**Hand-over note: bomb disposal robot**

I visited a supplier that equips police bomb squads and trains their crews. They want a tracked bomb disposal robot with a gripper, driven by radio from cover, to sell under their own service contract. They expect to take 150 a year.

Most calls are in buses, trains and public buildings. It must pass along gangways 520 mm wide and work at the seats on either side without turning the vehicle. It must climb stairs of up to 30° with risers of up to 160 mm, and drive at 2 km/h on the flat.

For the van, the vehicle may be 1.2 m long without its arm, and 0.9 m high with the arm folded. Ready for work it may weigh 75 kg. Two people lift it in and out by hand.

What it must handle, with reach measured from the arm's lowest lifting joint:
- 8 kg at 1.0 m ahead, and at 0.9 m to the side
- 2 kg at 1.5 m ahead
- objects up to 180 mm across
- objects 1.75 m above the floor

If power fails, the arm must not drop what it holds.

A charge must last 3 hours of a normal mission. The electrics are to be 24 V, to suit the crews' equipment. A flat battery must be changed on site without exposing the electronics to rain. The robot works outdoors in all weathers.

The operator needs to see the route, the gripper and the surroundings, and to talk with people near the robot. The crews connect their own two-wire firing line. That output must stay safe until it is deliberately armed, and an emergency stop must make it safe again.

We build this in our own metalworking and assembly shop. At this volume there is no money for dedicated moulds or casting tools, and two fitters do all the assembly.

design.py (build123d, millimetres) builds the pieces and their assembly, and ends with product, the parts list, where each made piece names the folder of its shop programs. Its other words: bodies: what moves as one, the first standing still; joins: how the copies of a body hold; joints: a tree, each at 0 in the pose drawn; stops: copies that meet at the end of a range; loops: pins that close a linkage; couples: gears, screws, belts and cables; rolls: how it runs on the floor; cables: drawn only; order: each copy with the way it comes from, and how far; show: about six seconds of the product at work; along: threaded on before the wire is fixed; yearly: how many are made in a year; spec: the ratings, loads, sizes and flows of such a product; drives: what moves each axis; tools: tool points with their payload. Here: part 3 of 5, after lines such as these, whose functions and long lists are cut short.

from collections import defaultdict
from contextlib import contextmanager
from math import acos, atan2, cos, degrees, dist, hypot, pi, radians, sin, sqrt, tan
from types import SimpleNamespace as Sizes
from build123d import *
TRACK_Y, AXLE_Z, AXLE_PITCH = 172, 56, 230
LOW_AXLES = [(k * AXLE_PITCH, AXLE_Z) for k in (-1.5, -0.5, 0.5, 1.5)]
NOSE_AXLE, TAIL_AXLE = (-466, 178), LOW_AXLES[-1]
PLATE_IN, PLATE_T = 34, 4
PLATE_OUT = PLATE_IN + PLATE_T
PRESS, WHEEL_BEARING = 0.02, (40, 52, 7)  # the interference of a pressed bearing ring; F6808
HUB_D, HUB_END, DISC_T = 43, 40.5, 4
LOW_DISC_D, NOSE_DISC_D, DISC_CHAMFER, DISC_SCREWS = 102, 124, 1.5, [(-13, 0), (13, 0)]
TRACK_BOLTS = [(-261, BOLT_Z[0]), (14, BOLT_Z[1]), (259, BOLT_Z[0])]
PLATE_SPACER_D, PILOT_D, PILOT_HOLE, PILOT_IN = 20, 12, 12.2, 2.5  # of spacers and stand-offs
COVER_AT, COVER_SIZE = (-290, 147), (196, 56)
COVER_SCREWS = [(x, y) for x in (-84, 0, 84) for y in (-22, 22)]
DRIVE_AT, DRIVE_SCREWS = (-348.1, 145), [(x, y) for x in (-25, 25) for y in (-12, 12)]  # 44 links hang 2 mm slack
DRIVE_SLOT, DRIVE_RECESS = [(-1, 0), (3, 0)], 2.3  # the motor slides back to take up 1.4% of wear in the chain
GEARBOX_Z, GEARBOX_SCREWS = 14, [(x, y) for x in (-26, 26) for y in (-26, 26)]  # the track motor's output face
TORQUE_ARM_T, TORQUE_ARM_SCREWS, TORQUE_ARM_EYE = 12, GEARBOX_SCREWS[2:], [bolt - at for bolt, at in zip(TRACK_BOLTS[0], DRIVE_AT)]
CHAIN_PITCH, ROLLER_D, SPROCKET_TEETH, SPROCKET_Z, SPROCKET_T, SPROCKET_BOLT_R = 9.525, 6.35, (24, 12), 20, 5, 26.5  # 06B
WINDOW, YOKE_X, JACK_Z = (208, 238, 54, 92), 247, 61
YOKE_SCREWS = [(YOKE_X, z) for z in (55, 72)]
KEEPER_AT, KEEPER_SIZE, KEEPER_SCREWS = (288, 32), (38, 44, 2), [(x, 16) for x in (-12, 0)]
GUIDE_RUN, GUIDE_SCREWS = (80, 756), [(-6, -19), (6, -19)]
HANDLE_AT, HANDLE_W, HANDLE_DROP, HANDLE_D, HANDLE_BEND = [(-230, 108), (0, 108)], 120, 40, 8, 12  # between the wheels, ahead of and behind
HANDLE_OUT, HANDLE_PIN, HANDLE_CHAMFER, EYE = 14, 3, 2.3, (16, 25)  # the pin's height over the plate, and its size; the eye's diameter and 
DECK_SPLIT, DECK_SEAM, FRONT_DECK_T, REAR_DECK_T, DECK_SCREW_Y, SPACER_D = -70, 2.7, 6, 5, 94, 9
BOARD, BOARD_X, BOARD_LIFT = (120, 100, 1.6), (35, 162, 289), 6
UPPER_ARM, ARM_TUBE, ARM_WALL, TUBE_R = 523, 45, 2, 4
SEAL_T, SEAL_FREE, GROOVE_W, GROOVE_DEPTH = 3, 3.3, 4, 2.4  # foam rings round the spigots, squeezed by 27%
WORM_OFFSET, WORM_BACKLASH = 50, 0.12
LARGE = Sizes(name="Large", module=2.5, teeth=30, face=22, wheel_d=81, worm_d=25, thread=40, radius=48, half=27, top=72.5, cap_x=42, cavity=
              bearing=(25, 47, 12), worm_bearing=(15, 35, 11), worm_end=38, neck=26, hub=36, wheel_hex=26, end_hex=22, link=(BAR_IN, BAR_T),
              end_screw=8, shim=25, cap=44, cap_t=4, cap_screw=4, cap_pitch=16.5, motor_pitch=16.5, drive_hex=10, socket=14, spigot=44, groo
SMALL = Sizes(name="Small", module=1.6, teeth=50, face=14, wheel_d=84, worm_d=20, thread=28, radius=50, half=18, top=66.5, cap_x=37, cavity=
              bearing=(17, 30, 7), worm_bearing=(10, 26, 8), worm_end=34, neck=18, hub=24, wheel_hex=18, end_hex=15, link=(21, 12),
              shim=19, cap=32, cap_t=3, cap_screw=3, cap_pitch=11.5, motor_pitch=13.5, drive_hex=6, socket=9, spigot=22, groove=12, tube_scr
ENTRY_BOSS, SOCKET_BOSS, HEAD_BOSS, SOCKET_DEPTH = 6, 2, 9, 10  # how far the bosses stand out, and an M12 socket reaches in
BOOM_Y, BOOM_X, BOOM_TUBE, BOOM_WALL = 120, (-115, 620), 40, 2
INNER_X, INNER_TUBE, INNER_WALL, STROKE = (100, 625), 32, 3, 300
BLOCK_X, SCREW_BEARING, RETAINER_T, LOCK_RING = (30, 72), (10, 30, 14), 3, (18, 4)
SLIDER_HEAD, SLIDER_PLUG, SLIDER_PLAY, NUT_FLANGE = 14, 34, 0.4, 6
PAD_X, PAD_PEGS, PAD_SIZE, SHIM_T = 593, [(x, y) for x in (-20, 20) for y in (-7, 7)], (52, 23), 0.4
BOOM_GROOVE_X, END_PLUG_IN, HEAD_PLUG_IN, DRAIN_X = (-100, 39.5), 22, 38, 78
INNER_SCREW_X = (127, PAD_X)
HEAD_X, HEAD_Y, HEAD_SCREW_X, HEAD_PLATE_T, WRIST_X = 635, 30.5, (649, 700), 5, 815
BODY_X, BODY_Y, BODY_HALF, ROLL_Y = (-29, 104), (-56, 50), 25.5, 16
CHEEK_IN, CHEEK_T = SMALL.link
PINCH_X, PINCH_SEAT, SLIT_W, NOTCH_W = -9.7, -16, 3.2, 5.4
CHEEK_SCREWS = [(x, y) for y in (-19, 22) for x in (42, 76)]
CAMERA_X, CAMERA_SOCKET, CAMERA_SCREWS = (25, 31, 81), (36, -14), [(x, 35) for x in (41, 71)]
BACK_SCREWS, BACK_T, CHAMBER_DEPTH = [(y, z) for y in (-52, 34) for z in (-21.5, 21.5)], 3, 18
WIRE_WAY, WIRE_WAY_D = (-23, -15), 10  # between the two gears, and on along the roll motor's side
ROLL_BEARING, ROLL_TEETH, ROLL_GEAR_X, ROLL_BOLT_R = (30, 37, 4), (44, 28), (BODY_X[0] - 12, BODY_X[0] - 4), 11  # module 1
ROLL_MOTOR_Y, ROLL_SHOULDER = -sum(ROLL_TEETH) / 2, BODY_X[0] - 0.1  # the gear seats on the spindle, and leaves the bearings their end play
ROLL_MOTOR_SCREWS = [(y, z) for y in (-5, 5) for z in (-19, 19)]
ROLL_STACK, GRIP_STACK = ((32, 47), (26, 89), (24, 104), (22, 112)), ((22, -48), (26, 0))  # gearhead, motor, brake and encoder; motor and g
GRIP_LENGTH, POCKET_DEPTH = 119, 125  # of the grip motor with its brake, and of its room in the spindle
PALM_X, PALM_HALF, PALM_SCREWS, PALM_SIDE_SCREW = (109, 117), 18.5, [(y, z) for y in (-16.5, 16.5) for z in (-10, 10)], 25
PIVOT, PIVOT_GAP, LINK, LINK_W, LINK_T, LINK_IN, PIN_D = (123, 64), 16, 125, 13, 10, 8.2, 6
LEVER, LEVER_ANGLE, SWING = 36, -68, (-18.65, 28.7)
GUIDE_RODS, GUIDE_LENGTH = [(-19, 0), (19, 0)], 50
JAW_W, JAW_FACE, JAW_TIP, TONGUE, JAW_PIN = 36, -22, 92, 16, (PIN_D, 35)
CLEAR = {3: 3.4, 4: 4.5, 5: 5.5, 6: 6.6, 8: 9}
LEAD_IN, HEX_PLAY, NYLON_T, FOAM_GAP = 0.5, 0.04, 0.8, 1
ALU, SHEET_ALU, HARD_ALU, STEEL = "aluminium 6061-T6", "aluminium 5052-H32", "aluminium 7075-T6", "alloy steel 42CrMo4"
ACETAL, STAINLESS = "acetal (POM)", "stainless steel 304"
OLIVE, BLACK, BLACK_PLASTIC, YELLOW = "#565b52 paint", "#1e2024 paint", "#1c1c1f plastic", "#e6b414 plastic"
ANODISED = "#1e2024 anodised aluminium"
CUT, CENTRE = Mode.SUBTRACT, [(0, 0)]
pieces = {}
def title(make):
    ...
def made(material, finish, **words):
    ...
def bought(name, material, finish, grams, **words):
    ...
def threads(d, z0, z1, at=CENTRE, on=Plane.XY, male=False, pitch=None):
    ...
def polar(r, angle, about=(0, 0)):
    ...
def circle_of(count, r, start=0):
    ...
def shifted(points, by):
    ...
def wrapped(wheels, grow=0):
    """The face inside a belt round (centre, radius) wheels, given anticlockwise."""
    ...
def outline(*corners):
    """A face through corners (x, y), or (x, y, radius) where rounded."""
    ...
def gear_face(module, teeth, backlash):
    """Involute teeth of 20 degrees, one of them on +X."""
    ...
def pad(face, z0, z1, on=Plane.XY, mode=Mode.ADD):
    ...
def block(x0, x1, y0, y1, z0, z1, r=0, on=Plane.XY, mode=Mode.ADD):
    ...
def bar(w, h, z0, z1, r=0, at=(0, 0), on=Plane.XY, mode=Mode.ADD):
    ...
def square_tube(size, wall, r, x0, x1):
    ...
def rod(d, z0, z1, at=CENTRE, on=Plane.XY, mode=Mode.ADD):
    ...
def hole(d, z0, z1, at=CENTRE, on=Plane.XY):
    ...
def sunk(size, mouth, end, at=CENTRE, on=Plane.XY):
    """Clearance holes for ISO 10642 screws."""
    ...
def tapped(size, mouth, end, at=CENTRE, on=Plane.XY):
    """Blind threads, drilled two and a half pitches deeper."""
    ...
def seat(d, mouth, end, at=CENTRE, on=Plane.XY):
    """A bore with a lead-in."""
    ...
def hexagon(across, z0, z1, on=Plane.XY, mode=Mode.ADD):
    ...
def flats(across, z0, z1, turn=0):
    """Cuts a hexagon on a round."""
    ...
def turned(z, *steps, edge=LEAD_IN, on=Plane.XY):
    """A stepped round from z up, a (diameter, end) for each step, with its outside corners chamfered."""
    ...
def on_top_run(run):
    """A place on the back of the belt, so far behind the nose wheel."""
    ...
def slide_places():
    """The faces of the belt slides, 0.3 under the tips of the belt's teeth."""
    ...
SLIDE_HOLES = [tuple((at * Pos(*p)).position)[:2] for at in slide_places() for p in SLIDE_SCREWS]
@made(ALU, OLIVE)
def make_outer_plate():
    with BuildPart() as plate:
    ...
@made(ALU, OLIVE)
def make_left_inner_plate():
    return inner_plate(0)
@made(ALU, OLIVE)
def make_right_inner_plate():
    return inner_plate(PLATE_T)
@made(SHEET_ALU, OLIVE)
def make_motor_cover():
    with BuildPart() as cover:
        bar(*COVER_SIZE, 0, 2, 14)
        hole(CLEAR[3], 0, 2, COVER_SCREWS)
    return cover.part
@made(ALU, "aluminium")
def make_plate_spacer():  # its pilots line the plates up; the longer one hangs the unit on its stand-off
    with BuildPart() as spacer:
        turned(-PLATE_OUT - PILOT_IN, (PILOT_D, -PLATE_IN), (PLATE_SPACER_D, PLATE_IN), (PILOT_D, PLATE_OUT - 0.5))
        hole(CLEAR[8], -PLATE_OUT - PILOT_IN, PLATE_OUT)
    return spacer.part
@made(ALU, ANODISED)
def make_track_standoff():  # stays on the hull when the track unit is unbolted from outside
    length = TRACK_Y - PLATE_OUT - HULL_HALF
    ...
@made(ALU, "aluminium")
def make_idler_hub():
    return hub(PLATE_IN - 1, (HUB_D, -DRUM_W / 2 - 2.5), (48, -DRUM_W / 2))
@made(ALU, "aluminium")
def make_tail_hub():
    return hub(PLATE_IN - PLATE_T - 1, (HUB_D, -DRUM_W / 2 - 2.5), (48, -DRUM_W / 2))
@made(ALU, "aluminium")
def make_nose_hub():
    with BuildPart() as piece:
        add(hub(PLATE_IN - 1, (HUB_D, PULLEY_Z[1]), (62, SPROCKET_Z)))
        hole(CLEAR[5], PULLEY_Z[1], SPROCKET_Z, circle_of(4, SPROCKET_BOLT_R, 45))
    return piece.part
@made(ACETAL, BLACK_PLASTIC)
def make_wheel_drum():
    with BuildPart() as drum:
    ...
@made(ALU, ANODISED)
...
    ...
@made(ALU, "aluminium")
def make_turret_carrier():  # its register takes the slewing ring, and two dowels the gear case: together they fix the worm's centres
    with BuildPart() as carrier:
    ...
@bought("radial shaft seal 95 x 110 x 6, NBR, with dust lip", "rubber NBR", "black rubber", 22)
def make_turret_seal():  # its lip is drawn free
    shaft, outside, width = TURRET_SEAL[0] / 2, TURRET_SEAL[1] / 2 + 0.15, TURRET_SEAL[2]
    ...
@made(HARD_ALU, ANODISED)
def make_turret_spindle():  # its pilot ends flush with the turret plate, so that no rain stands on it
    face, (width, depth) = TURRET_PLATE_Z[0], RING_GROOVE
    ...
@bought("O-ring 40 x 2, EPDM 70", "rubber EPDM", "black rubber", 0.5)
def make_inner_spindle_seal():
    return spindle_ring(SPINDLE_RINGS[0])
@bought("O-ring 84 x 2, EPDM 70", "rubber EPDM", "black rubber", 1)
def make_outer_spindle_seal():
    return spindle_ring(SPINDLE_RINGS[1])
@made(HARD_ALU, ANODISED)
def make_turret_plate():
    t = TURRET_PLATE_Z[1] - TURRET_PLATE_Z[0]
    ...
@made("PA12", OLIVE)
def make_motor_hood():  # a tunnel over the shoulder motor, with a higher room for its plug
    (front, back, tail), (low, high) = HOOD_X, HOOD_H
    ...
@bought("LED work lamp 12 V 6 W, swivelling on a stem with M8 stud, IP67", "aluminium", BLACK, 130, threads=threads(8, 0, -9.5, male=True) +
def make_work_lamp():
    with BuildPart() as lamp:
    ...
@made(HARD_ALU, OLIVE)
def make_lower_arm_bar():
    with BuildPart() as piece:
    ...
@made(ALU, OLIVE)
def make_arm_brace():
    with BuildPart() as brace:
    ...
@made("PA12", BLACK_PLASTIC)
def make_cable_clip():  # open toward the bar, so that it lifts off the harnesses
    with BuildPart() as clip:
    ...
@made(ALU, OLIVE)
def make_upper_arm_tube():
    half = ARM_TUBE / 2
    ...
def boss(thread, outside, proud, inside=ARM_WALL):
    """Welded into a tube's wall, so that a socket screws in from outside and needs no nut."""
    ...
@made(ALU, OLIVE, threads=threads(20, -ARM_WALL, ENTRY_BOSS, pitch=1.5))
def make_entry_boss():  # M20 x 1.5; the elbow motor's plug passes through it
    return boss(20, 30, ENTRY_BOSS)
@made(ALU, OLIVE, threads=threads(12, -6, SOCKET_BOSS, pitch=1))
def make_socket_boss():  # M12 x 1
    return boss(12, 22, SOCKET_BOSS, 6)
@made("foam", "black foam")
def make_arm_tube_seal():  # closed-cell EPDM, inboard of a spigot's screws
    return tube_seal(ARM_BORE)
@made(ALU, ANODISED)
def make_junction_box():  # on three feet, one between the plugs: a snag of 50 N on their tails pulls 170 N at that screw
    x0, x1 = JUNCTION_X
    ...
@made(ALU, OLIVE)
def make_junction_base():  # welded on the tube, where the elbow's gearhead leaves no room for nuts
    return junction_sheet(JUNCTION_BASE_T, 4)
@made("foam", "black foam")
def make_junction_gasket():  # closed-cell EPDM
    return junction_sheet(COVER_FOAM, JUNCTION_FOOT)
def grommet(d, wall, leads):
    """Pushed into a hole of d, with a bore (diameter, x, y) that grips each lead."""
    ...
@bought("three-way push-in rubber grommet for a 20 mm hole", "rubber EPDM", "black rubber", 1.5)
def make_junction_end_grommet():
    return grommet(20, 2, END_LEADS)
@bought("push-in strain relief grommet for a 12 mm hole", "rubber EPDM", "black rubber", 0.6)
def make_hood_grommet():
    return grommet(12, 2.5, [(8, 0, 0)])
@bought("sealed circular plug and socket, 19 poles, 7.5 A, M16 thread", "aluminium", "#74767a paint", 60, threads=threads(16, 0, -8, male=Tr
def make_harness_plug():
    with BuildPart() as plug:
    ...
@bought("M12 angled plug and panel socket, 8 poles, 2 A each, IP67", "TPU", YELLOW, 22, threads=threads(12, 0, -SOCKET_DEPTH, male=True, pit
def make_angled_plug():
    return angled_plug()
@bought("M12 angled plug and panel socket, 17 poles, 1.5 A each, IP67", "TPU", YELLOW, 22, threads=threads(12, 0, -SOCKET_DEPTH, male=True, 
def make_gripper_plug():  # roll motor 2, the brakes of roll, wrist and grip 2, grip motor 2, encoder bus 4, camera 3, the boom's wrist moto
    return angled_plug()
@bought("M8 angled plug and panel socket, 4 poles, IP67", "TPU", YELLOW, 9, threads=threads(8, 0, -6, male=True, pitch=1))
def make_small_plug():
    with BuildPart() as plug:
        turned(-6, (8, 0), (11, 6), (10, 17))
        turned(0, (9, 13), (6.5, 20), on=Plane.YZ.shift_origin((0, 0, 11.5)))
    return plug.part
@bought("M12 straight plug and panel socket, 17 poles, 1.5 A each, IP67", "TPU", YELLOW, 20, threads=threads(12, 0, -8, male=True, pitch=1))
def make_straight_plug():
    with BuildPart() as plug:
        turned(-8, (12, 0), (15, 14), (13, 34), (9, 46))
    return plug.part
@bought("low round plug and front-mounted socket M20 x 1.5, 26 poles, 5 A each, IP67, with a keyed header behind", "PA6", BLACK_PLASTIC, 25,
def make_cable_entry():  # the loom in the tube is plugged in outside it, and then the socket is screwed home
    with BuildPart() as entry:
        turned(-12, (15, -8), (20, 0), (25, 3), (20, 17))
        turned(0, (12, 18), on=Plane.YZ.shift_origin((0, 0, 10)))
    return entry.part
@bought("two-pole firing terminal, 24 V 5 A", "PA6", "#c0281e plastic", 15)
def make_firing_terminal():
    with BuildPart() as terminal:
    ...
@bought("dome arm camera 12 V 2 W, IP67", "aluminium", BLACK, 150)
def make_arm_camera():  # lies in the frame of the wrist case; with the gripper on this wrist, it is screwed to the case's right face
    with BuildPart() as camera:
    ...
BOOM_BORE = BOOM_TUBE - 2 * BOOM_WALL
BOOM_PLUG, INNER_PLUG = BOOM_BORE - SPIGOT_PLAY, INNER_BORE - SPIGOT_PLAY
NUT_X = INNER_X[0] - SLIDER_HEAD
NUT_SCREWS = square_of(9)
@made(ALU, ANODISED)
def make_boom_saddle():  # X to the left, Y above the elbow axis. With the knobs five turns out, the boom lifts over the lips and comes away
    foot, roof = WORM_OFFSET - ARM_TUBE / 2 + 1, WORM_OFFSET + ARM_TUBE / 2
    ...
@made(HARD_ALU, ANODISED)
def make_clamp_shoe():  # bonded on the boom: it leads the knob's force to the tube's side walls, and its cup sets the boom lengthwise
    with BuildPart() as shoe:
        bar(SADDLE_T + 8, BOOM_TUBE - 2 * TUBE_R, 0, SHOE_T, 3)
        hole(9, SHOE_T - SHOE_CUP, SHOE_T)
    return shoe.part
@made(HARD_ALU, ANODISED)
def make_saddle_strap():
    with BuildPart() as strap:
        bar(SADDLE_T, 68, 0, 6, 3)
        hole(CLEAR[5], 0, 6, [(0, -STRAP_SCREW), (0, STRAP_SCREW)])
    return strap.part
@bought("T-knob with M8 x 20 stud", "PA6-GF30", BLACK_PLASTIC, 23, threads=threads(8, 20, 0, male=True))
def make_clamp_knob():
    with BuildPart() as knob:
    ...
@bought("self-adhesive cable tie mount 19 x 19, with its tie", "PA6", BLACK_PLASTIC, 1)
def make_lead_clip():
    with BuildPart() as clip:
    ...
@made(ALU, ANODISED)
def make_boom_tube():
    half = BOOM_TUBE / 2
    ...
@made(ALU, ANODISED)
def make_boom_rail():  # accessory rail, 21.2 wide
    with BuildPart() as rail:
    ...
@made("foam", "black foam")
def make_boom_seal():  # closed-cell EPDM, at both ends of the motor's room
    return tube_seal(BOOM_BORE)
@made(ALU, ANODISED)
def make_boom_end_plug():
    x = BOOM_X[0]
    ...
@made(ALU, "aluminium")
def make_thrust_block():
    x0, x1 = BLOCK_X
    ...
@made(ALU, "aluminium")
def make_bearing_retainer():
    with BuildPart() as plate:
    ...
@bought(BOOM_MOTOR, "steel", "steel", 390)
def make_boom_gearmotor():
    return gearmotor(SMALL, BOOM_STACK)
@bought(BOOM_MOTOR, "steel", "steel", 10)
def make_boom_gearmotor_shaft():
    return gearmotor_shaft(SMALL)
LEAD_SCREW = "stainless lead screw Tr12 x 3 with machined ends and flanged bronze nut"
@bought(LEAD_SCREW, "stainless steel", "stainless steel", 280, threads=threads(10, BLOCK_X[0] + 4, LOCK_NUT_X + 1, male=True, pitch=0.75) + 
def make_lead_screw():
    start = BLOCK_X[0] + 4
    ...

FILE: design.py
@bought(LEAD_SCREW, "bronze", "bronze", 55, threads=threads(3, 0, -NUT_FLANGE, NUT_SCREWS))
def make_lead_screw_nut():
    with BuildPart() as nut:
        turned(-NUT_FLANGE, (31.5, 0), (17.9, 22))
        hole(12.1, -NUT_FLANGE, 22)
        hole(3, -NUT_FLANGE, 0, NUT_SCREWS)
    return nut.part


@bought("slotted round lock nut KM0, DIN 981, M10 x 0.75", "steel", "blackened steel", 5, threads=threads(10, 0, LOCK_RING[1], pitch=0.75))
def make_screw_lock_ring():
    with BuildPart() as nut:
        turned(0, (13.5, 0.5), LOCK_RING, edge=0.3)
        hole(10, 0, LOCK_RING[1])
        with PolarLocations(LOCK_RING[0] / 2, 4):
            Box(4, 3, 3 * LOCK_RING[1], mode=CUT)
    return nut.part


@made(ACETAL, "white plastic")
def make_boom_slider():
    x, plug = INNER_X[0], INNER_PLUG
    with BuildPart() as slider:
        bar(BOOM_BORE - SLIDER_PLAY, BOOM_BORE - SLIDER_PLAY, NUT_X, x, 3, on=Plane.YZ)
        bar(plug, plug, x, x + SLIDER_PLUG, 2, on=Plane.YZ)
        seat(18, NUT_X, NUT_X + 23, on=Plane.YZ)
        hole(12.5, NUT_X, x + SLIDER_PLUG, on=Plane.YZ)
        hole(CLEAR[3], NUT_X, x + SLIDER_PLUG, NUT_SCREWS, Plane.YZ)
        for plane in (Plane.XY, Plane.XZ):
            hole(4, -plug / 2, plug / 2, [(INNER_SCREW_X[0], 0)], plane)  # for M3 inserts
    return slider.part


@made(ALU, "#3b3d40 anodised aluminium")
def make_inner_tube():
    with BuildPart() as tube:
        square_tube(INNER_TUBE, INNER_WALL, TUBE_R, *INNER_X)
        for side in (-1, 1):
            sunk(3, side * INNER_TUBE / 2, 0, [(x, 0) for x in INNER_SCREW_X])
            sunk(3, side * INNER_TUBE / 2, 0, [(INNER_SCREW_X[0], 0)], Plane.XZ)
    return tube.part


@made(ACETAL, "white plastic")
def make_slide_pad():
    with BuildPart() as piece:
        bar(*PAD_SIZE, (INNER_TUBE - BOOM_BORE) / 2 + 0.1, -SHIM_T, 3)
        rod(5, -SHIM_T, (BOOM_TUBE - BOOM_BORE) / 2, PAD_PEGS)
        hole(8.5, -BOOM_TUBE / 2, 0)
    return piece.part


@made(STAINLESS, "stainless steel")
def make_pad_shim():  # picked from 0.2 to 0.6 thick to suit both tubes, so that the inner one has 0.1 of play a side
    with BuildPart() as shim:
        bar(*PAD_SIZE, -SHIM_T, 0, 3)
        hole(CLEAR[5], -SHIM_T, 0, PAD_PEGS)
        hole(8.5, -SHIM_T, 0)
    return shim.part


@made("felt", "white felt")
def make_boom_wiper():
    with BuildPart() as wiper:
        bar(BOOM_TUBE + 1, BOOM_TUBE + 1, 0, 4, TUBE_R)
        bar(INNER_TUBE - 1.2, INNER_TUBE - 1.2, 0, 4, TUBE_R - 0.6, mode=CUT)  # the tube squeezes it by 12%
    return wiper.part


HEAD_PLUG_Y, HEAD_SIDE_PLUG, LANYARD_AT = HEAD_Y + 11, (647, 8), (704, -3)


@made(HARD_ALU, ANODISED)
def make_head_bracket():
    x, half, plug = INNER_X[1], ARM_TUBE / 2, INNER_PLUG
    shelf = HEAD_Y - half
    with BuildPart() as bracket:
        pad(outline((x, -20), (HEAD_X + 15, -20, 8), (HEAD_X + 84, -12, 3), (HEAD_X + 84, shelf), (HEAD_X, shelf), (HEAD_X, HEAD_Y + half), (x, HEAD_Y + half)), -half, half)
        bar(plug, plug, x - HEAD_PLUG_IN, x, 2, on=Plane.YZ)
        tapped(5, shelf, shelf - 11, [(0, s) for s in HEAD_SCREW_X], Plane.ZX)
        hole(12, x, HEAD_X, [(HEAD_PLUG_Y, 0)], Plane.YZ)  # M12 x 1 socket
        tapped(6, -half, 12 - half, [LANYARD_AT])
        for side in (-1, 1):
            tapped(3, side * plug / 2, side * (plug / 2 - 7), [(s, 0) for s in INNER_SCREW_X[1:]])
    return bracket.part


@made(ALU, ANODISED)
def make_head_tube():
    half = ARM_TUBE / 2
    with BuildPart() as tube:
        square_tube(ARM_TUBE, ARM_WALL, TUBE_R, HEAD_X + FOAM_GAP, WRIST_X - SMALL.radius)
        hole(CLEAR[4], -half, half, [(WRIST_X - x, y - WORM_OFFSET) for x, y in tube_screws(SMALL)])
        hole(CLEAR[5], -half, 0, [(0, x) for x in HEAD_SCREW_X], Plane.ZX)
        hole(12.5, 0, half, [(0, x) for x in HEAD_SCREW_X], Plane.ZX)  # for the driver
        hole(16, -half, 0, [HEAD_SIDE_PLUG])
    return tube.part


@made(ALU, ANODISED, threads=threads(12, -ARM_WALL, HEAD_BOSS, pitch=1))
def make_head_boss():  # M12 x 1; it keeps the socket's contacts clear of the wrist motor
    return boss(12, 19, HEAD_BOSS)


@made("foam", "black foam")
def make_head_gasket():  # closed-cell EPDM, squeezed by a third under the head tube's end
    with BuildPart() as gasket:
        bar(ARM_TUBE, ARM_TUBE, 0, 1.5 * FOAM_GAP, TUBE_R)
        bar(ARM_TUBE - 9, ARM_TUBE - 9, 0, 1.5 * FOAM_GAP, 2, mode=CUT)
    return gasket.part


@made(HARD_ALU, ANODISED)
def make_head_clamp_plate():  # lies in the head tube, and holds the whole width of its floor down
    with BuildPart() as plate:
        block(HEAD_SCREW_X[0] - 12, HEAD_SCREW_X[1] + 12, -18, 18, 0, HEAD_PLATE_T, 3)
        sunk(5, HEAD_PLATE_T, 0, [(x, 0) for x in HEAD_SCREW_X])
    return plate.part


@bought("blanking plug 12.5 mm", "LDPE", BLACK_PLASTIC, 0.5)
def make_blanking_plug():
    with BuildPart() as plug:
        turned(-4, (13.2, -ARM_WALL), (12.4, 0), (15, 1), edge=0.3)
        hole(10.5, -4, 0)
    return plug.part


@bought("blanking plug 7.2 mm", "LDPE", BLACK_PLASTIC, 0.2)
def make_small_blanking_plug():
    with BuildPart() as plug:
        turned(-3.4, (7.8, (BOOM_BORE - BOOM_TUBE) / 2), (7.1, 0), (9.5, 1), edge=0.3)
        hole(5.5, -3.4, 0)
    return plug.part


# ======== Gripper
CHAMBER_X = BODY_X[0] - CHAMBER_DEPTH
GEAR_ROOMS = [((0, 0), 23.7), ((ROLL_MOTOR_Y, 0), 18)]


@made(ALU, ANODISED)
def make_gripper_body():
    (x0, x1), (y0, y1) = BODY_X, BODY_Y
    motor = (ROLL_MOTOR_Y, 0)
    with BuildPart() as body:
        pad(outline((x0, y0), (x1, y0), (x1, y1), (x0, y1, 12)), -BODY_HALF, BODY_HALF)
        belly = outline((0, -BODY_HALF), (0, BODY_HALF), (y0, BODY_HALF, 19), (y0, -BODY_HALF, 19))
        pad(outline((-1, y0), (-1, -y0), (y0 - 1, -y0), (y0 - 1, y0)) - belly, x0 + 36, x1, Plane.YZ, CUT)
        hole(32.5, x0, x1 - 3, [motor], Plane.YZ)
        hole(WIRE_WAY_D, x0, x0 + ROLL_STACK[0][1] + 30, [WIRE_WAY], Plane.YZ)  # it opens into the motor's bore all along, and ends beside the motor
        hole(ROLL_BEARING[1] - 2, x0, x1, on=Plane.YZ)
        for mouth, way in ((x0, 1), (x1, -1)):
            seat(ROLL_BEARING[1] - PRESS, mouth, mouth + way * ROLL_BEARING[2], on=Plane.YZ)
        hole(16, x0, x0 + 62, [(26, z) for z in (-11, 11)], Plane.YZ)
        tapped(3, x0, x0 + 7, BACK_SCREWS, Plane.YZ)
        tapped(3, x0, x0 + 6, shifted(ROLL_MOTOR_SCREWS, motor), Plane.YZ)
        tapped(5, BODY_HALF, BODY_HALF - 9.5, CHEEK_SCREWS)
        tapped(4, -BODY_HALF, 8.5 - BODY_HALF, CAMERA_SCREWS)
    return body.part


def back_plate(z0, z1):
    block(BODY_Y[0], BACK_SCREWS[-1][0] + 4, -BODY_HALF, BODY_HALF, z0, z1, 2)


def flange_room(z0, z1):
    """Clears the roll motor's flange and the mouth of its wire way."""
    half = GEAR_ROOMS[0][1]
    pad(outline((0, -half), (0, half), (ROLL_MOTOR_Y - 10, half, 4.5), (ROLL_MOTOR_Y - 10, -half, 4.5)), z0, z1, mode=CUT)


@made(ALU, ANODISED)
def make_gripper_back():  # the round housings over the roll gears; Z runs along the roll axis
    rim = BODY_X[0] - FOAM_GAP
    with BuildPart() as back:
        back_plate(rim - 7, rim)
        pad(wrapped(GEAR_ROOMS, 1.6), CHAMBER_X - BACK_T, rim)
        rod(5.5, rim, BODY_X[0], BACK_SCREWS)  # it stands on these, over its gasket
        pad(wrapped(GEAR_ROOMS), CHAMBER_X, rim, mode=CUT)
        flange_room(rim - 4.5, rim)
        hole(CLEAR[3], rim - 7, BODY_X[0], BACK_SCREWS)
        sunk(3, CHAMBER_X - BACK_T, CHAMBER_X, circle_of(2, 12))
        hole(8, CHAMBER_X - BACK_T, CHAMBER_X, [WIRE_WAY])
    return back.part


@made("foam", "black foam")
def make_gripper_gasket():  # closed-cell EPDM, squeezed by a third
    t = 1.5 * FOAM_GAP
    with BuildPart() as gasket:
        back_plate(-t, 0)
        hole(5.5, -t, 0, BACK_SCREWS)
        pad(wrapped(GEAR_ROOMS), -t, 0, mode=CUT)
        flange_room(-t, 0)
    return gasket.part

@made(HARD_ALU, ANODISED)
def make_gripper_cheek():  # a slit clamp on the wrist's hexagon: with its one screw out, the gripper comes off. 145 MPa on the flats at 60 N m
    pinch, front, top = [(0, PINCH_X)], CHEEK_SCREWS[-1][0] + 9, ROLL_Y + CHEEK_SCREWS[-1][1] + 9
    across = Plane.ZX.shift_origin((0, 0, CHEEK_T / 2))
    with BuildPart() as cheek:
        pad(outline((-18, PINCH_SEAT, 2), (front, PINCH_SEAT, 8), (front, top, 8), (34, top, 12), (-18, 20, 4)), 0, CHEEK_T)
        hexagon(SMALL.end_hex, 0, CHEEK_T, Plane.XY.rotated((0, 0, 30)), CUT)
        block(-20, 0, -SLIT_W / 2, SLIT_W / 2, 0, CHEEK_T, mode=CUT)
        hole(CLEAR[6], PINCH_SEAT, 0, pinch, across)
        tapped(6, 0, 15.5, pinch, across)
        sunk(5, CHEEK_T, 0, shifted(CHEEK_SCREWS, (0, ROLL_Y)))
    return cheek.part


@bought("gripper camera with two LED lamps, 12 V 3 W, IP67", "aluminium", OLIVE, 110, threads=threads(8, CAMERA_X[0], CAMERA_X[0] + 7, [CAMERA_SOCKET], Plane.YZ, pitch=1))
def make_gripper_camera():
    back, rear, front = CAMERA_X
    with BuildPart() as camera:
        block(2, 50, -28, 0, rear, front, 11, Plane.YZ)
        block(7, 45, -23, -5, back, rear, 8, Plane.YZ)
        block(4, 48, -26, -2, front - 1, front, 9, Plane.YZ, CUT)  # window
        hole(14, front - 3, front, [(26, -14)], Plane.YZ)
        hole(9, front - 2.5, front, [(11, -14), (41, -14)], Plane.YZ)
        hole(8, back, back + 7, [CAMERA_SOCKET], Plane.YZ)
        hole(CLEAR[4], -28, 0, CAMERA_SCREWS)
        hole(8, -28, -18, CAMERA_SCREWS)
    return camera.part


# 6.5 N m / (531 x 0.6) ask 20 mN m at 6700 rpm of a 26 x 42 motor, which gives 30; the brake holds 16 N m at the spindle
ROLL_MOTOR = "DC planetary gear motor 32 mm, 24 V 20 W, 531:1, 6.5 N m (10 peak), with multi-turn absolute encoder, EMI filter and spring brake 10 N m at the output"


@bought(ROLL_MOTOR, "steel", "steel", 390)
def make_roll_gearmotor():  # its leads leave the motor's side
    with BuildPart() as motor:
        turned(-3, *ROLL_STACK)
        bar(17, 45, -3, 0, 3)
        hole(CLEAR[3], -3, 0, ROLL_MOTOR_SCREWS)
        hole(12, -3, 6)
    return motor.part


@bought(ROLL_MOTOR, "steel", "steel", 12, threads=threads(5, -11.5, -2))
def make_roll_gearmotor_shaft():
    with BuildPart() as shaft:
        rod(11.9, -4, 6)
        hexagon(7.9, -11.5, -4)
        hole(5, -11.5, -2)
    return shaft.part


def roll_gear_blank(teeth, bore, *hub):
    with BuildPart() as blank:
        turned(ROLL_GEAR_X[0], (teeth + 2, ROLL_GEAR_X[1]), *hub, edge=0)
        hole(bore, ROLL_GEAR_X[0], BODY_X[0])
    return blank.part


@made(STEEL, "steel")
def make_roll_pinion():
    with BuildPart() as gear:
        pad(gear_face(1, ROLL_TEETH[1], 0.08), *ROLL_GEAR_X)
        hexagon(8 + HEX_PLAY, *ROLL_GEAR_X, mode=CUT)
    return gear.part


@made(STEEL, "steel")
def make_roll_gear():
    with BuildPart() as gear:
        pad(gear_face(1, ROLL_TEETH[0], 0.08), *ROLL_GEAR_X)
        rod(32, ROLL_GEAR_X[1], ROLL_SHOULDER)
        hexagon(13 + HEX_PLAY, ROLL_GEAR_X[0], BODY_X[0], mode=CUT)
        hole(CLEAR[3], ROLL_GEAR_X[0], BODY_X[0], circle_of(3, ROLL_BOLT_R, 30))
    return gear.part


@made(STEEL, "blackened steel")
def make_roll_spindle():  # the jaw motor lies inside it
    rear, front = ROLL_SHOULDER, BODY_X[1]
    with BuildPart() as spindle:
        turned(rear - 8, (14.6, rear), (ROLL_BEARING[0], front), (32, front + 1), (47, PALM_X[0]), (29.95, PALM_X[0] + 1.8))
        flats(13 - HEX_PLAY, rear - 8, rear)
        hole(26.5, JAW_MOTOR_X - POCKET_DEPTH, PALM_X[1])
        hole(8, rear - 8, front)
        tapped(3, rear, rear + 9, circle_of(3, ROLL_BOLT_R, 30))
        hole(4, front + 1, PALM_X[0], PALM_SCREWS)
    return spindle.part


SLIP_RING = "pancake slip ring, 8 ways, 2 A"


@bought(SLIP_RING, "PBT-GF30", BLACK_PLASTIC, 8, threads=threads(3, 0, 3.5, circle_of(2, 12)))
def make_slip_ring_stator():
    with BuildPart() as stator:
        rod(32, 0, 3.5)
        hole(8, 1, 3.5)
        hole(3, 0, 3.5, circle_of(2, 12))
    return stator.part


@bought(SLIP_RING, "PBT-GF30", BLACK_PLASTIC, 4)
def make_slip_ring_rotor():
    with BuildPart() as rotor:
        turned(1, (7.9, 3.6), (15, 5.5), (7.9, 18), edge=0)
        hole(5, 3, 18)
    return rotor.part


# 1500 N at 3 mm/s are 1.2 N m at 120 rpm on the screw; / (83 x 0.75) they ask 19 mN m at 10000 rpm of a 22 x 47 motor, which gives 30
JAW_MOTOR = "DC planetary gear motor 26 mm, 24 V 25 W, 83:1, with Tr8 x 1.5 lead screw and nut, thrust bearing, encoder, EMI filter and spring brake 1.5 N m at the screw"
JAW_MOTOR_X, JAW_MOTOR_SCREWS, GRIP_NUT_SCREWS = PALM_X[0] + 2, circle_of(4, 9.5), circle_of(2, 8)


@bought(JAW_MOTOR, "steel", "steel", 265, threads=threads(3, 0, -6, JAW_MOTOR_SCREWS))
def make_grip_gearmotor():
    with BuildPart() as motor:
        turned(-GRIP_LENGTH, *GRIP_STACK)
        hole(8.1, -10, 0)
        hole(3, -6, 0, JAW_MOTOR_SCREWS)
    return motor.part


@bought(JAW_MOTOR, "steel", "steel", 22)
def make_grip_screw():
    with BuildPart() as screw:
        turned(-10, (8, 50))
    return screw.part


@bought(JAW_MOTOR, "bronze", "bronze", 10)
def make_grip_nut():
    with BuildPart() as nut:
        turned(-4.5, (10.2, 8), edge=0.3)
        bar(22, 12, 7, 10.5, 4)
        hole(8.1, -4.5, 10.5)
        hole(CLEAR[3], 7, 10.5, GRIP_NUT_SCREWS)
    return nut.part


@made(HARD_ALU, ANODISED)
def make_palm_block():
    x0, x1 = PALM_X
    with BuildPart() as palm:
        bar(62, 2 * PALM_HALF, x0, x1)
        seat(30, x0, JAW_MOTOR_X)
        hole(9, x0, x1)
        sunk(4, x1, x0, PALM_SCREWS)
        sunk(3, x1, x0, JAW_MOTOR_SCREWS)
        hole(PIN_D - 0.02, x0, x1, GUIDE_RODS)
        for side in (-1, 1):
            tapped(4, side * PALM_HALF, side * (PALM_HALF - 8.5), [((x0 + x1) / 2, y) for y in (-PALM_SIDE_SCREW, PALM_SIDE_SCREW)], Plane.ZX)
    return palm.part


@made(HARD_ALU, ANODISED)
def make_palm_plate():
    x, y = PIVOT
    half = [(PALM_X[0] - 2, 38, 20), (x - 9, y, 20), (x - 9, y + PIVOT_GAP + 9, 8), (x + 9, y + PIVOT_GAP + 9, 8), (x + 9, y - 12, 20), (x + 1, 26, 30)]
    with BuildPart() as plate:
        pad(outline(*half, *[(u, -v, r) for u, v, r in half[::-1]]), 0, 5)
        block(PALM_X[0] - 8, PALM_X[0] + 0.5, -17, 17, 0, 5, 2, mode=CUT)  # clears the spindle's flange
        for side in (-1, 1):
            pad(wrapped([((x - 6, side * 36), 2.8), ((x - 1.5, side * (y - 12)), 2.8)]), 0, 5, mode=CUT)
        hole(PIN_D + 0.1, 0, 5, [(x, side * (y + gap)) for side in (-1, 1) for gap in (0, PIVOT_GAP)])
        hole(CLEAR[4], 0, 5, [(sum(PALM_X) / 2, side * PALM_SIDE_SCREW) for side in (-1, 1)])
    return plate.part


@made(HARD_ALU, ANODISED)
def make_crosshead():
    with BuildPart() as head:
        bar(14, 98, -TONGUE / 2, TONGUE / 2, 4)
        for side in (-1, 1):
            pad(wrapped([((0, side * y), PIN_D / 2 + 0.05) for y in (27, PIVOT[1] + polar(LEVER, LEVER_ANGLE + SWING[1])[1])]), -TONGUE, TONGUE, mode=CUT)
        hole(10.3, -7, 7, on=Plane.YZ)
        hole(3, -7, 7, GRIP_NUT_SCREWS, Plane.YZ)
        hole(PIN_D + 0.03, -7, 7, GUIDE_RODS, Plane.YZ)
    return head.part


@bought("hardened and ground stainless dowel pin ISO 8734 6 x 50", "stainless steel", "stainless steel", 11)
def make_guide_rod():  # a pair takes the crosshead's moment off the screw: 190 MPa with 8 kg on one jaw
    return dowel(GUIDE_LENGTH)


def finger_link():
    pad(wrapped([((0, 0), LINK_W / 2), ((LINK, 0), LINK_W / 2)]), 0, LINK_T)


@made(HARD_ALU, ANODISED)
def make_finger_link():
    with BuildPart() as link:
        finger_link()
        hole(PIN_D - 0.02, 0, LINK_T, [(0, 0), (LINK, 0)])
    return link.part


@made(HARD_ALU, ANODISED)
def make_finger_crank():
    end = polar(LEVER, LEVER_ANGLE)
    with BuildPart() as crank:
        finger_link()
        pad(wrapped([((0, 0), LINK_W / 2), (end, 6), ((20, -1), 5)]), 0, LINK_T)
        hole(PIN_D - 0.02, 0, LINK_T, [(0, 0), (LINK, 0), end])
    return crank.part


@made(ALU, "#3a3c3e anodised aluminium")
def make_jaw():  # from its inner pin; the gripping side faces -Y
    face, half = JAW_FACE, JAW_W / 2
    with BuildPart() as jaw:
        pad(outline((-7, PIVOT_GAP + 7, 6), (8, PIVOT_GAP + 7, 6), (27, -4, 12), (52, -3, 40), (76, face + 8, 20), (JAW_TIP, face + 6, 2), (JAW_TIP, face),
                    (72, face), (51, face + 11, 30), (34, face + 3, 3), (24, face + 9, 6), (8, face + 9, 8), (-11, face - 1, 1.5), (-14, face + 4, 1.5), (-7, face + 10, 5.5)), -half, half)
        for side in (-1, 1):
            block(-20, 9, -40, 40, side * TONGUE / 2, side * half, mode=CUT)
        block(34, JAW_TIP + 10, -5.5, 5.5, -30, 30, 5.2, Plane.XZ, CUT)
        hole(PIN_D + 0.1, -half, half, [(0, 0), (0, PIVOT_GAP)])
        hole(7, face, PIVOT_GAP + 7, [(0, 17)], Plane.ZX)
    return jaw.part


def jaw_pin(shank):
    with BuildPart() as pin:
        turned(-JAW_PIN[1], (shank, 1), edge=(shank - 4.8) / 2)
        revolve(Plane.XZ.location * outline((0, 0), (5, 0), (5, 1.5), (3.5, 3), (0, 3)), Axis.Z)
    return pin.part


@made(STAINLESS, "stainless steel")
def make_jaw_pin():  # plain and ground: pressed into both links, and the jaw turns on it with 0.1 of play
    return jaw_pin(JAW_PIN[0])


@made("rubber NBR", "black rubber")
def make_jaw_pad():
    with BuildPart() as piece:
        bar(18, 11, 0, 2, 1)
    return piece.part


# ======== Standard parts
def bearing_ring(bore, outside, width, inner, flange=0):
    """One ring of a sealed ball bearing; the outer one carries the seals."""
    land = (outside - bore) / 3.5
    with BuildPart() as ring:
        if inner:
            rod(bore + land, 0, width)
            hole(bore, 0, width)
        else:
            turned(0, *[(outside + 2, flange)] * (flange > 0), (outside, width), edge=0.3)
            hole(bore + land + 0.1, 0, width)
            hole(outside - land, 0, 0.4)
            hole(outside - land, width - 0.4, width)
    return ring.part


def make_screw(kind, size, length):
    key = {3: 2, 4: 2.5, 5: 3, 6: 4, 8: 5}[size]
    with BuildPart() as screw:
        rod(size, -length, 0)
        if kind == "Cap screw":
            turned(0, ({3: 5.5, 4: 7, 5: 8.5, 6: 10, 8: 13}[size], size), edge=size / 10)
            hexagon(key + 0.5, size / 2, size, mode=CUT)
        elif kind == "Button screw":
            r, height = {3: 5.7, 4: 7.6, 5: 9.5, 6: 10.5, 8: 14}[size] / 2, 0.55 * size
            revolve(Plane.XZ.location * outline((0, 0), (r, 0), (r, 0.2 * height), (0.75 * r, 0.72 * height), (0.45 * r, height), (0, height)), Axis.Z)
            hexagon(key, 0.3 * height, height, mode=CUT)
        elif kind == "Countersunk screw":
            revolve(Plane.XZ.location * outline((0, 0), (1.12 * size, 0), (size / 2, -0.62 * size), (0, -0.62 * size)), Axis.Z)
            hexagon(key, -0.4 * size, 0, mode=CUT)
        else:
            hexagon({6: 10, 8: 13}[size], 0, {6: 4, 8: 5.3}[size])
    return screw.part

def standard(name, finish="stainless steel"):
    def listed(make):
        pieces[title(make)] = dict(bought=name, finish=finish)
        return make
    return listed


@standard("ISO7040 M8")
def make_lock_nut():
    with BuildPart() as nut:
        hexagon(13, 0, 6.8)
        rod(12, 6.8, 9.2)
        hole(8, 0, 9.2)
    return nut.part


@standard("ISO7040 M5")
def make_terminal_nut():
    with BuildPart() as nut:
        hexagon(8, 0, 4.7)
        rod(7.5, 4.7, 6.2)
        hole(5, 0, 6.2)
    return nut.part


@bought("self-sealing countersunk screw M6 x 30, ISO 10642 head with a captive O-ring", "stainless steel", "stainless steel", 6.5, threads=threads(6, -4, -30, male=True))
def make_sealing_screw():  # the O-ring lies flush in the cone
    return make_screw("Countersunk screw", 6, 30)


@bought("hexagon flange bolt EN 1665 M8 x 90 with locking patch", "stainless steel", "stainless steel", 41, threads=threads(8, -68, -90, male=True))
def make_track_bolt():
    with BuildPart() as bolt:
        turned(-90, (8, 0), (18, 1.8))
        hexagon(13, 0, 8)
    return bolt.part


@bought("large washer ISO 7093 M6", "stainless steel", "stainless steel", 3)
def make_large_washer():
    return plain_ring(18, 6.4, 1.6)


@standard("NYLON M4", "white plastic")
def make_nylon_washer():  # closes a screw's hole against water
    return plain_ring(9, 4.3, NYLON_T)


@bought("blind self-clinching nut M5 with knurled shank", "stainless steel", "stainless steel", 1.5, threads=threads(5, -0.9, 7))
def make_clinch_nut():  # closed, so that no water follows a screw into the hull
    with BuildPart() as nut:
        turned(-0.9, (6.44, 0), (8.7, 2), (6.2, 10), edge=0)
        hole(5, -0.9, 7)
    return nut.part


@bought("blind rivet nut M4, knurled, with small countersunk head", "stainless steel", "stainless steel", 1, threads=threads(4, -2, -7.5))
def make_rivet_nut():  # drawn without the bulge that it is set with
    with BuildPart() as nut:
        revolve(Plane.XZ.location * outline((2, 0), (3.55, 0), (3.05, -0.5), (3.05, -7.5), (2, -7.5)), Axis.Z)
    return nut.part


@standard("INSERT M3x4", "brass")
def make_threaded_insert():
    return plain_ring(4, 3, -4)


def thin_nut(across, bore, height):
    with BuildPart() as nut:
        hexagon(across, 0, height)
        hole(bore, 0, height)
    return nut.part


@bought("gland lock nut M12 x 1.5", "brass", "nickel", 1.7, threads=threads(12, 0, 3, pitch=1.5))
def make_small_gland_nut():
    return thin_nut(15, 12, 3)


@bought("cable gland M12 x 1.5, IP68", "brass", "nickel", 11, threads=threads(12, 0, -6.5, male=True, pitch=1.5))
def make_small_gland():
    with BuildPart() as gland:
        turned(-6.5, (12, 5), (15, 19))
        hexagon(15, 0, 3)
        hole(5.4, -6.5, 19)
    return gland.part


@bought("blind self-clinching stand-off M3 x 6", "stainless steel", "stainless steel", 0.5, threads=threads(3, BOARD_LIFT, 2))
def make_board_standoff():  # closed, so that no gas follows its screw
    with BuildPart() as standoff:
        rod(4.24, 0, BOARD_LIFT)
        hole(3, 2, BOARD_LIFT)
    return standoff.part


@bought("cable gland M16 x 1.5, IP68", "PA6", BLACK_PLASTIC, 8, threads=threads(16, 0, -9, male=True, pitch=1.5))
def make_cable_gland():
    with BuildPart() as gland:
        turned(-9, (16, 5.5), (20, 22))
        hexagon(19, 0, 3.5)
        hole(10.5, -9, 22)
    return gland.part


@bought("gland lock nut M16 x 1.5", "brass", "nickel", 2.8, threads=threads(16, 0, 3, pitch=1.5))
def make_gland_nut():
    return thin_nut(19, 16, 3)


@bought("rubber grommet for a 16 mm hole", "rubber EPDM", "black rubber", 1)
def make_deck_grommet():
    with BuildPart() as piece:
        turned(-REAR_DECK_T - 1.5, (18, -REAR_DECK_T), (16.3, 0), (21, 1.5), edge=0.3)
        hole(11.5, -REAR_DECK_T - 1.5, 1.5)
    return piece.part


@bought("push-in rubber grommet for an 8 mm hole", "rubber EPDM", "black rubber", 0.3)
def make_gripper_grommet():
    return grommet(8, BACK_T, [(5, 0, 0)])


def dowel(length, d=PIN_D):
    with BuildPart() as pin:
        turned(0, (d, length), edge=d / 10)
    return pin.part


@standard("ISO2338 6x45")
def make_pivot_pin():
    return dowel(45)


@standard("ISO2338 6x35")
def make_knuckle_pin():
    return dowel(35)


@standard("ISO2338 6x20")
def make_turret_dowel():
    return dowel(20)


@standard("ISO2338 3x16")
def make_handle_pin():
    return dowel(EYE[0], HANDLE_PIN)


WHEEL_BEARING_NAME = "flanged ball bearing F6808-2RS 40 x 52 x 7, clearance C3"


@bought(WHEEL_BEARING_NAME, "steel", "steel", 22)
def make_wheel_bearing_outer_ring():
    return bearing_ring(*WHEEL_BEARING, False, 1)


@bought(WHEEL_BEARING_NAME, "steel", "steel", 12)
def make_wheel_bearing_inner_ring():
    return bearing_ring(*WHEEL_BEARING, True)


LARGE_JOINT_BEARING_NAME = "ball bearing 6005-2RS 25 x 47 x 12"


@bought(LARGE_JOINT_BEARING_NAME, "steel", "steel", 55)
def make_large_joint_bearing_outer_ring():
    return bearing_ring(*LARGE.bearing, False)


@bought(LARGE_JOINT_BEARING_NAME, "steel", "steel", 25)
def make_large_joint_bearing_inner_ring():
    return bearing_ring(*LARGE.bearing, True)


SMALL_JOINT_BEARING_NAME = "ball bearing 6903-2RS 17 x 30 x 7"


@bought(SMALL_JOINT_BEARING_NAME, "steel", "steel", 12)
def make_small_joint_bearing_outer_ring():
    return bearing_ring(*SMALL.bearing, False)


@bought(SMALL_JOINT_BEARING_NAME, "steel", "steel", 6)
def make_small_joint_bearing_inner_ring():
    return bearing_ring(*SMALL.bearing, True)


LARGE_WORM_BEARING_NAME = "angular contact ball bearing 7202 B 15 x 35 x 11"


@bought(LARGE_WORM_BEARING_NAME, "steel", "steel", 31)
def make_large_worm_bearing_outer_ring():
    return bearing_ring(*LARGE.worm_bearing, False)


@bought(LARGE_WORM_BEARING_NAME, "steel", "steel", 14)
def make_large_worm_bearing_inner_ring():
    return bearing_ring(*LARGE.worm_bearing, True)


SMALL_WORM_BEARING_NAME = "angular contact ball bearing 7000 B 10 x 26 x 8"


@bought(SMALL_WORM_BEARING_NAME, "steel", "steel", 14)
def make_small_worm_bearing_outer_ring():
    return bearing_ring(*SMALL.worm_bearing, False)


@bought(SMALL_WORM_BEARING_NAME, "steel", "steel", 6)
def make_small_worm_bearing_inner_ring():
    return bearing_ring(*SMALL.worm_bearing, True)


SCREW_BEARING_NAME = "double-row angular contact ball bearing 3200-2RS 10 x 30 x 14"


@bought(SCREW_BEARING_NAME, "steel", "steel", 36)
def make_screw_bearing_outer_ring():
    return bearing_ring(*SCREW_BEARING, False)


@bought(SCREW_BEARING_NAME, "steel", "steel", 14)
def make_screw_bearing_inner_ring():
    return bearing_ring(*SCREW_BEARING, True)


ROLL_BEARING_NAME = "thin-section ball bearing 6706-2RS 30 x 37 x 4"


@bought(ROLL_BEARING_NAME, "steel", "steel", 5)
def make_roll_bearing_outer_ring():
    return bearing_ring(*ROLL_BEARING, False)


@bought(ROLL_BEARING_NAME, "steel", "steel", 3)
def make_roll_bearing_inner_ring():
    return bearing_ring(*ROLL_BEARING, True)


# ======== Where each copy goes, in the order of assembly
places, bodies, screw_sizes = defaultdict(list), defaultdict(list, hull=[]), {}
joins, joints, stops, couples, loops, drives, order = [], [], [], [], [], [], []
benches = [order]
SIDE, ALONG, UPRIGHT, FLIP = Plane.XZ.location, Plane.YZ.location, Rot(-90, 0, 0), Rot(180, 0, 0)
UP = Vector(0, 0, 1)


def axis(at, x=0, y=0, z=1):
    return (at * Pos(x, y, z)).position - at.position


def copy(piece, at, body):
    places[piece].append(at)
    bodies[body].append(f"{piece}-{len(places[piece])}")
    return bodies[body][-1]


def step(names, way, travel=60, **words):
    benches[-1].append({"put": names, **({} if {"path", "in_place"} & set(words) else {"from": way, "travel": travel}), **words})


def put(piece, at, /, body="hull", way=1, travel=60, join=None, **words):
    """One copy, or one at each of a list of places. It comes from its +Z (1), its -Z (-1) or a direction."""
    spots = at if isinstance(at, list) else [at]
    names = [copy(piece, spot, body) for spot in spots]
    step(names, axis(spots[0]) * way if isinstance(way, int) else way, travel, **words)
    joins.extend([name, other, join[0]] for name in names for other in (join or [])[1:])
    return names if isinstance(at, list) else names[0]


def put_unit(at, *parts, way=1, travel=60):
    """The fixed and moving parts of a bought unit, each as (piece, body)."""
    names = [copy(piece, at, body) for piece, body in parts]
    step(names, axis(at) * way, travel)
    return names


def put_bearing(name, at, housing, shaft, way=1, travel=60):
    return put_unit(at, (f"{name} bearing outer ring", housing), (f"{name} bearing inner ring", shaft), way=way, travel=travel)


def seated(bearings, *seats):
    """Each outer ring is pressed into its housing, and each inner ring on its shaft if one is named. All other rings are a push fit between shoulders."""
    joins.extend([ring, other, "press"] for rings in bearings for ring, other in zip(rings, seats))


def screws(kind, size, length, at, spots=CENTRE, body="hull", patch=True, **words):
    name = f"{kind} M{size}x{length}" + " with nylon locking patch" * patch
    norm = {"Cap screw": "ISO4762", "Button screw": "ISO7380", "Countersunk screw": "ISO10642", "Hex screw": "ISO4017"}[kind]
    pieces[name], screw_sizes[name] = {"bought": f"{norm} M{size}x{length}", "finish": "stainless steel"}, (kind, size, length)
    return put(name, [at * Pos(*spot) for spot in spots], body, travel=length + 4, **words)


CAP, BUTTON, SUNK, HEX = "Cap screw", "Button screw", "Countersunk screw", "Hex screw"


def sealed_screws(length, at, spots, body="hull"):
    put("Nylon washer", [at * Pos(*spot) for spot in spots], body, travel=35)
    screws(BUTTON, 4, length, at * Pos(0, 0, NYLON_T), spots, body)


@contextmanager
def group(name, way, travel=100, **words):
    """What is built aside, and then put in as one."""
    benches.append([])
    yield
    order.append({"group": name, "steps": benches.pop()})
    step([f"@{name}"], way, travel, **words)


def hinge(name, on, at, moves=None, way=1, **words):
    joints.append({"name": name, "type": "hinge", "on": on, "moves": moves or name, "at": at.position, "axis": axis(at) * way, **words})


def drive(joint, by, rated, peak, speed, **words):
    drives.append({"joint": joint, "by": by, "rated": rated, "peak": peak, "speed": speed, **words})


def put_gland(at, wall, piece="Cable gland", nut="Gland nut"):
    put(piece, at, travel=25)
    put(nut, at * Pos(0, 0, -wall) * FLIP, travel=22)


def put_seal(piece, line, z, body):
    """It is stretched over the spigot into the groove that begins at z."""
    put(piece, line * Pos(0, 0, z + (GROOVE_W - SEAL_T) / 2), body, in_place="opened")


def build_track(hand, s):
    """One track unit, built up from its inner plate; s is the sign of y on its side."""
    out = lambda spot, z=0: Plane((spot[0], s * (TRACK_Y + z), spot[1]), (1, 0, 0), (0, s, 0)).location
    flat = lambda z0, z1: Pos(0, max(s * (TRACK_Y + z0), s * (TRACK_Y + z1)), 0) * SIDE
    face = lambda spot, z: out(spot, z) * Rot(180 * (z < 0), 0, 0)
    across = lambda kind, size, length, z, spots: screws(kind, size, length, face((0, 0), z), [(x, -y * s * (1 if z > 0 else -1)) for x, y in spots])
    outward, nose, pinion = Vector(0, s, 0), f"{hand} track", f"{hand} track motor"
    wheels = [(nose, NOSE_AXLE)] + [(f"{hand} wheel {k + 1}", spot) for k, spot in enumerate(LOW_AXLES)]
    turns = (90, 20, 110, 140, 120)

    put(f"{hand.capitalize()} inner plate", flat(-PLATE_OUT, -PLATE_IN))
    motor = put_unit(out(DRIVE_AT), ("Track motor", "hull"), ("Track motor shaft", pinion))
    across(BUTTON, 4, 10, DRIVE_RECESS - PLATE_OUT, shifted(DRIVE_SCREWS, DRIVE_AT))
    put("Belt slide", [flat(0, 0) * at for at in slide_places()], way=outward)
    across(BUTTON, 4, 16, -PLATE_OUT, SLIDE_HOLES)
    put("Tension slide", flat(-PLATE_IN, PLATE_T - PLATE_IN), way=outward)
    hubs = []
    for (body, spot), turn in zip(wheels, turns):
        at, shoulder = out(spot) * Rot(0, 0, s * turn), PLATE_IN - 1 - PLATE_T * (spot == TAIL_AXLE)
        with group(f"{body} hub", outward):
            if body == nose:
                hubs.append(put("Nose hub", at, body))
                pulley = put("Drive pulley", at, body, -1, 70)
                chain_wheel = put("Chain wheel", at * Pos(0, 0, SPROCKET_Z), body)
                screws(CAP, 5, 20, at * Pos(0, 0, SPROCKET_Z + SPROCKET_T), circle_of(4, SPROCKET_BOLT_R, 45), body)
            else:
                hubs.append(put("Tail hub" if spot == TAIL_AXLE else "Idler hub", at, body))
                drum = put("Wheel drum", at, body, travel=70, join=("press", hubs[-1]))
                couples.append({"follows": body, "drive": nose, "between": [drum, pulley], "belt": f"Track belt-{len(places['Track belt']) + 1}"})
            for z in (-shoulder, shoulder):  # pressed on by their inner rings; the outer rings slide into the plates
                joins.append([put_bearing("Wheel", face(spot, z), "hull", body)[1], hubs[-1], "press"])
        hinge(body, "hull", at, way=-s)
    sprocket_copy = put("Motor sprocket", out(DRIVE_AT, SPROCKET_Z), pinion)
    put("Large washer", out(DRIVE_AT, SPROCKET_Z + SPROCKET_T), pinion)
    screws(BUTTON, 6, 12, out(DRIVE_AT, SPROCKET_Z + SPROCKET_T + 1.6), body=pinion)
    chain = put("Drive chain", flat(SPROCKET_Z, SPROCKET_Z + SPROCKET_T), in_place="opened")
    hinge(pinion, "hull", out(DRIVE_AT), way=-s)
    couples.append({"follows": pinion, "drive": nose, "between": [sprocket_copy, chain_wheel], "belt": chain})
    drive(nose, motor, 18, 40, 620, brake=True)

    put("Tension block", flat(0, 0), way=outward)
    screws(HEX, 8, 40, Pos(WINDOW[0] + 8 + 5.3, s * TRACK_Y, JACK_Z) * ALONG * FLIP)
    put("Tension anchor", flat(0, 0) * Pos(WINDOW[0], (WINDOW[2] + WINDOW[3]) / 2) * ALONG, way=outward, travel=90)
    put("Tension slide", flat(PLATE_IN - PLATE_T, PLATE_IN), way=outward)
    put("Plate spacer", [out(spot) for spot in TRACK_BOLTS])
    put("Torque arm", flat(GEARBOX_Z, GEARBOX_Z + TORQUE_ARM_T) * Pos(*DRIVE_AT), way=outward)
    across(CAP, 6, 25, GEARBOX_Z + TORQUE_ARM_T, shifted(TORQUE_ARM_SCREWS, DRIVE_AT))
    screws(HEX, 6, 16, out(TRACK_BOLTS[0], GEARBOX_Z + TORQUE_ARM_T / 2) * Pos(PLATE_SPACER_D / 2 + 16, 0) * ALONG)
    with group(f"{hand} outer plate", outward):
        put("Outer plate", flat(PLATE_IN, PLATE_OUT))
        for body, spot in zip((f"{hand} front handle", f"{hand} rear handle"), HANDLE_AT):
            eyes, bail = shifted(circle_of(2, HANDLE_W / 2), spot), flat(PLATE_OUT + HANDLE_OUT, PLATE_OUT + HANDLE_OUT) * Pos(*spot)
            with group(body, outward):
                handle = put("Handle", bail, body)
                for at, way in zip(eyes, (1, -1)):
                    eye = put("Handle eye", out(at, PLATE_OUT) * Rot(0, 0, 180 * (s > 0)), way=UP, travel=25)
                    put("Handle pin", bail * Pos(way * HANDLE_W / 2 - EYE[0] / 2, 0) * ALONG, way=way, travel=20, join=("press", eye))
            for at in eyes:
                screws(BUTTON, 5, 12, out(at, PLATE_IN) * FLIP)
            hinge(body, "hull", bail * ALONG, way=s, range=[-4, 92], holds_by="hand")
            stops.append({"joint": body, "at": 92, "between": [handle, eye]})
    across(BUTTON, 4, 16, PLATE_OUT, SLIDE_HOLES)
    put("Track belt", flat(0, 0), way=outward, travel=110)
    put("Belt keeper", flat(PLATE_OUT, PLATE_OUT + KEEPER_SIZE[2]) * Pos(*KEEPER_AT), way=outward)
    across(BUTTON, 3, 5, PLATE_OUT + KEEPER_SIZE[2], shifted(KEEPER_SCREWS, KEEPER_AT))
    for way in (-1, 1):
        across(BUTTON, 5, 16, way * PLATE_OUT, YOKE_SCREWS)
        put("Motor cover", face(COVER_AT, way * PLATE_OUT))
        screws(BUTTON, 3, 6, face(COVER_AT, way * (PLATE_OUT + 2)), COVER_SCREWS)
        for (body, spot), turn in zip(wheels, turns):
            at = face(spot, way * HUB_END) * Rot(0, 0, way * s * turn)
            put("Nose disc" if body == nose else "Wheel disc", at, body, path=[axis(at) * 3, UP * -8, axis(at) * 60])
            screws(HEX, 6, 16, at * Pos(0, 0, DISC_T), DISC_SCREWS, body)
        for run in GUIDE_RUN:
            at = flat(way * PLATE_OUT, way * PLATE_OUT) * on_top_run(run) * Rot(0, 180 * (way * s > 0), 0)
            put("Belt guide", at)
            screws(SUNK, 4, 10, at * Pos(0, 0, 6), GUIDE_SCREWS)
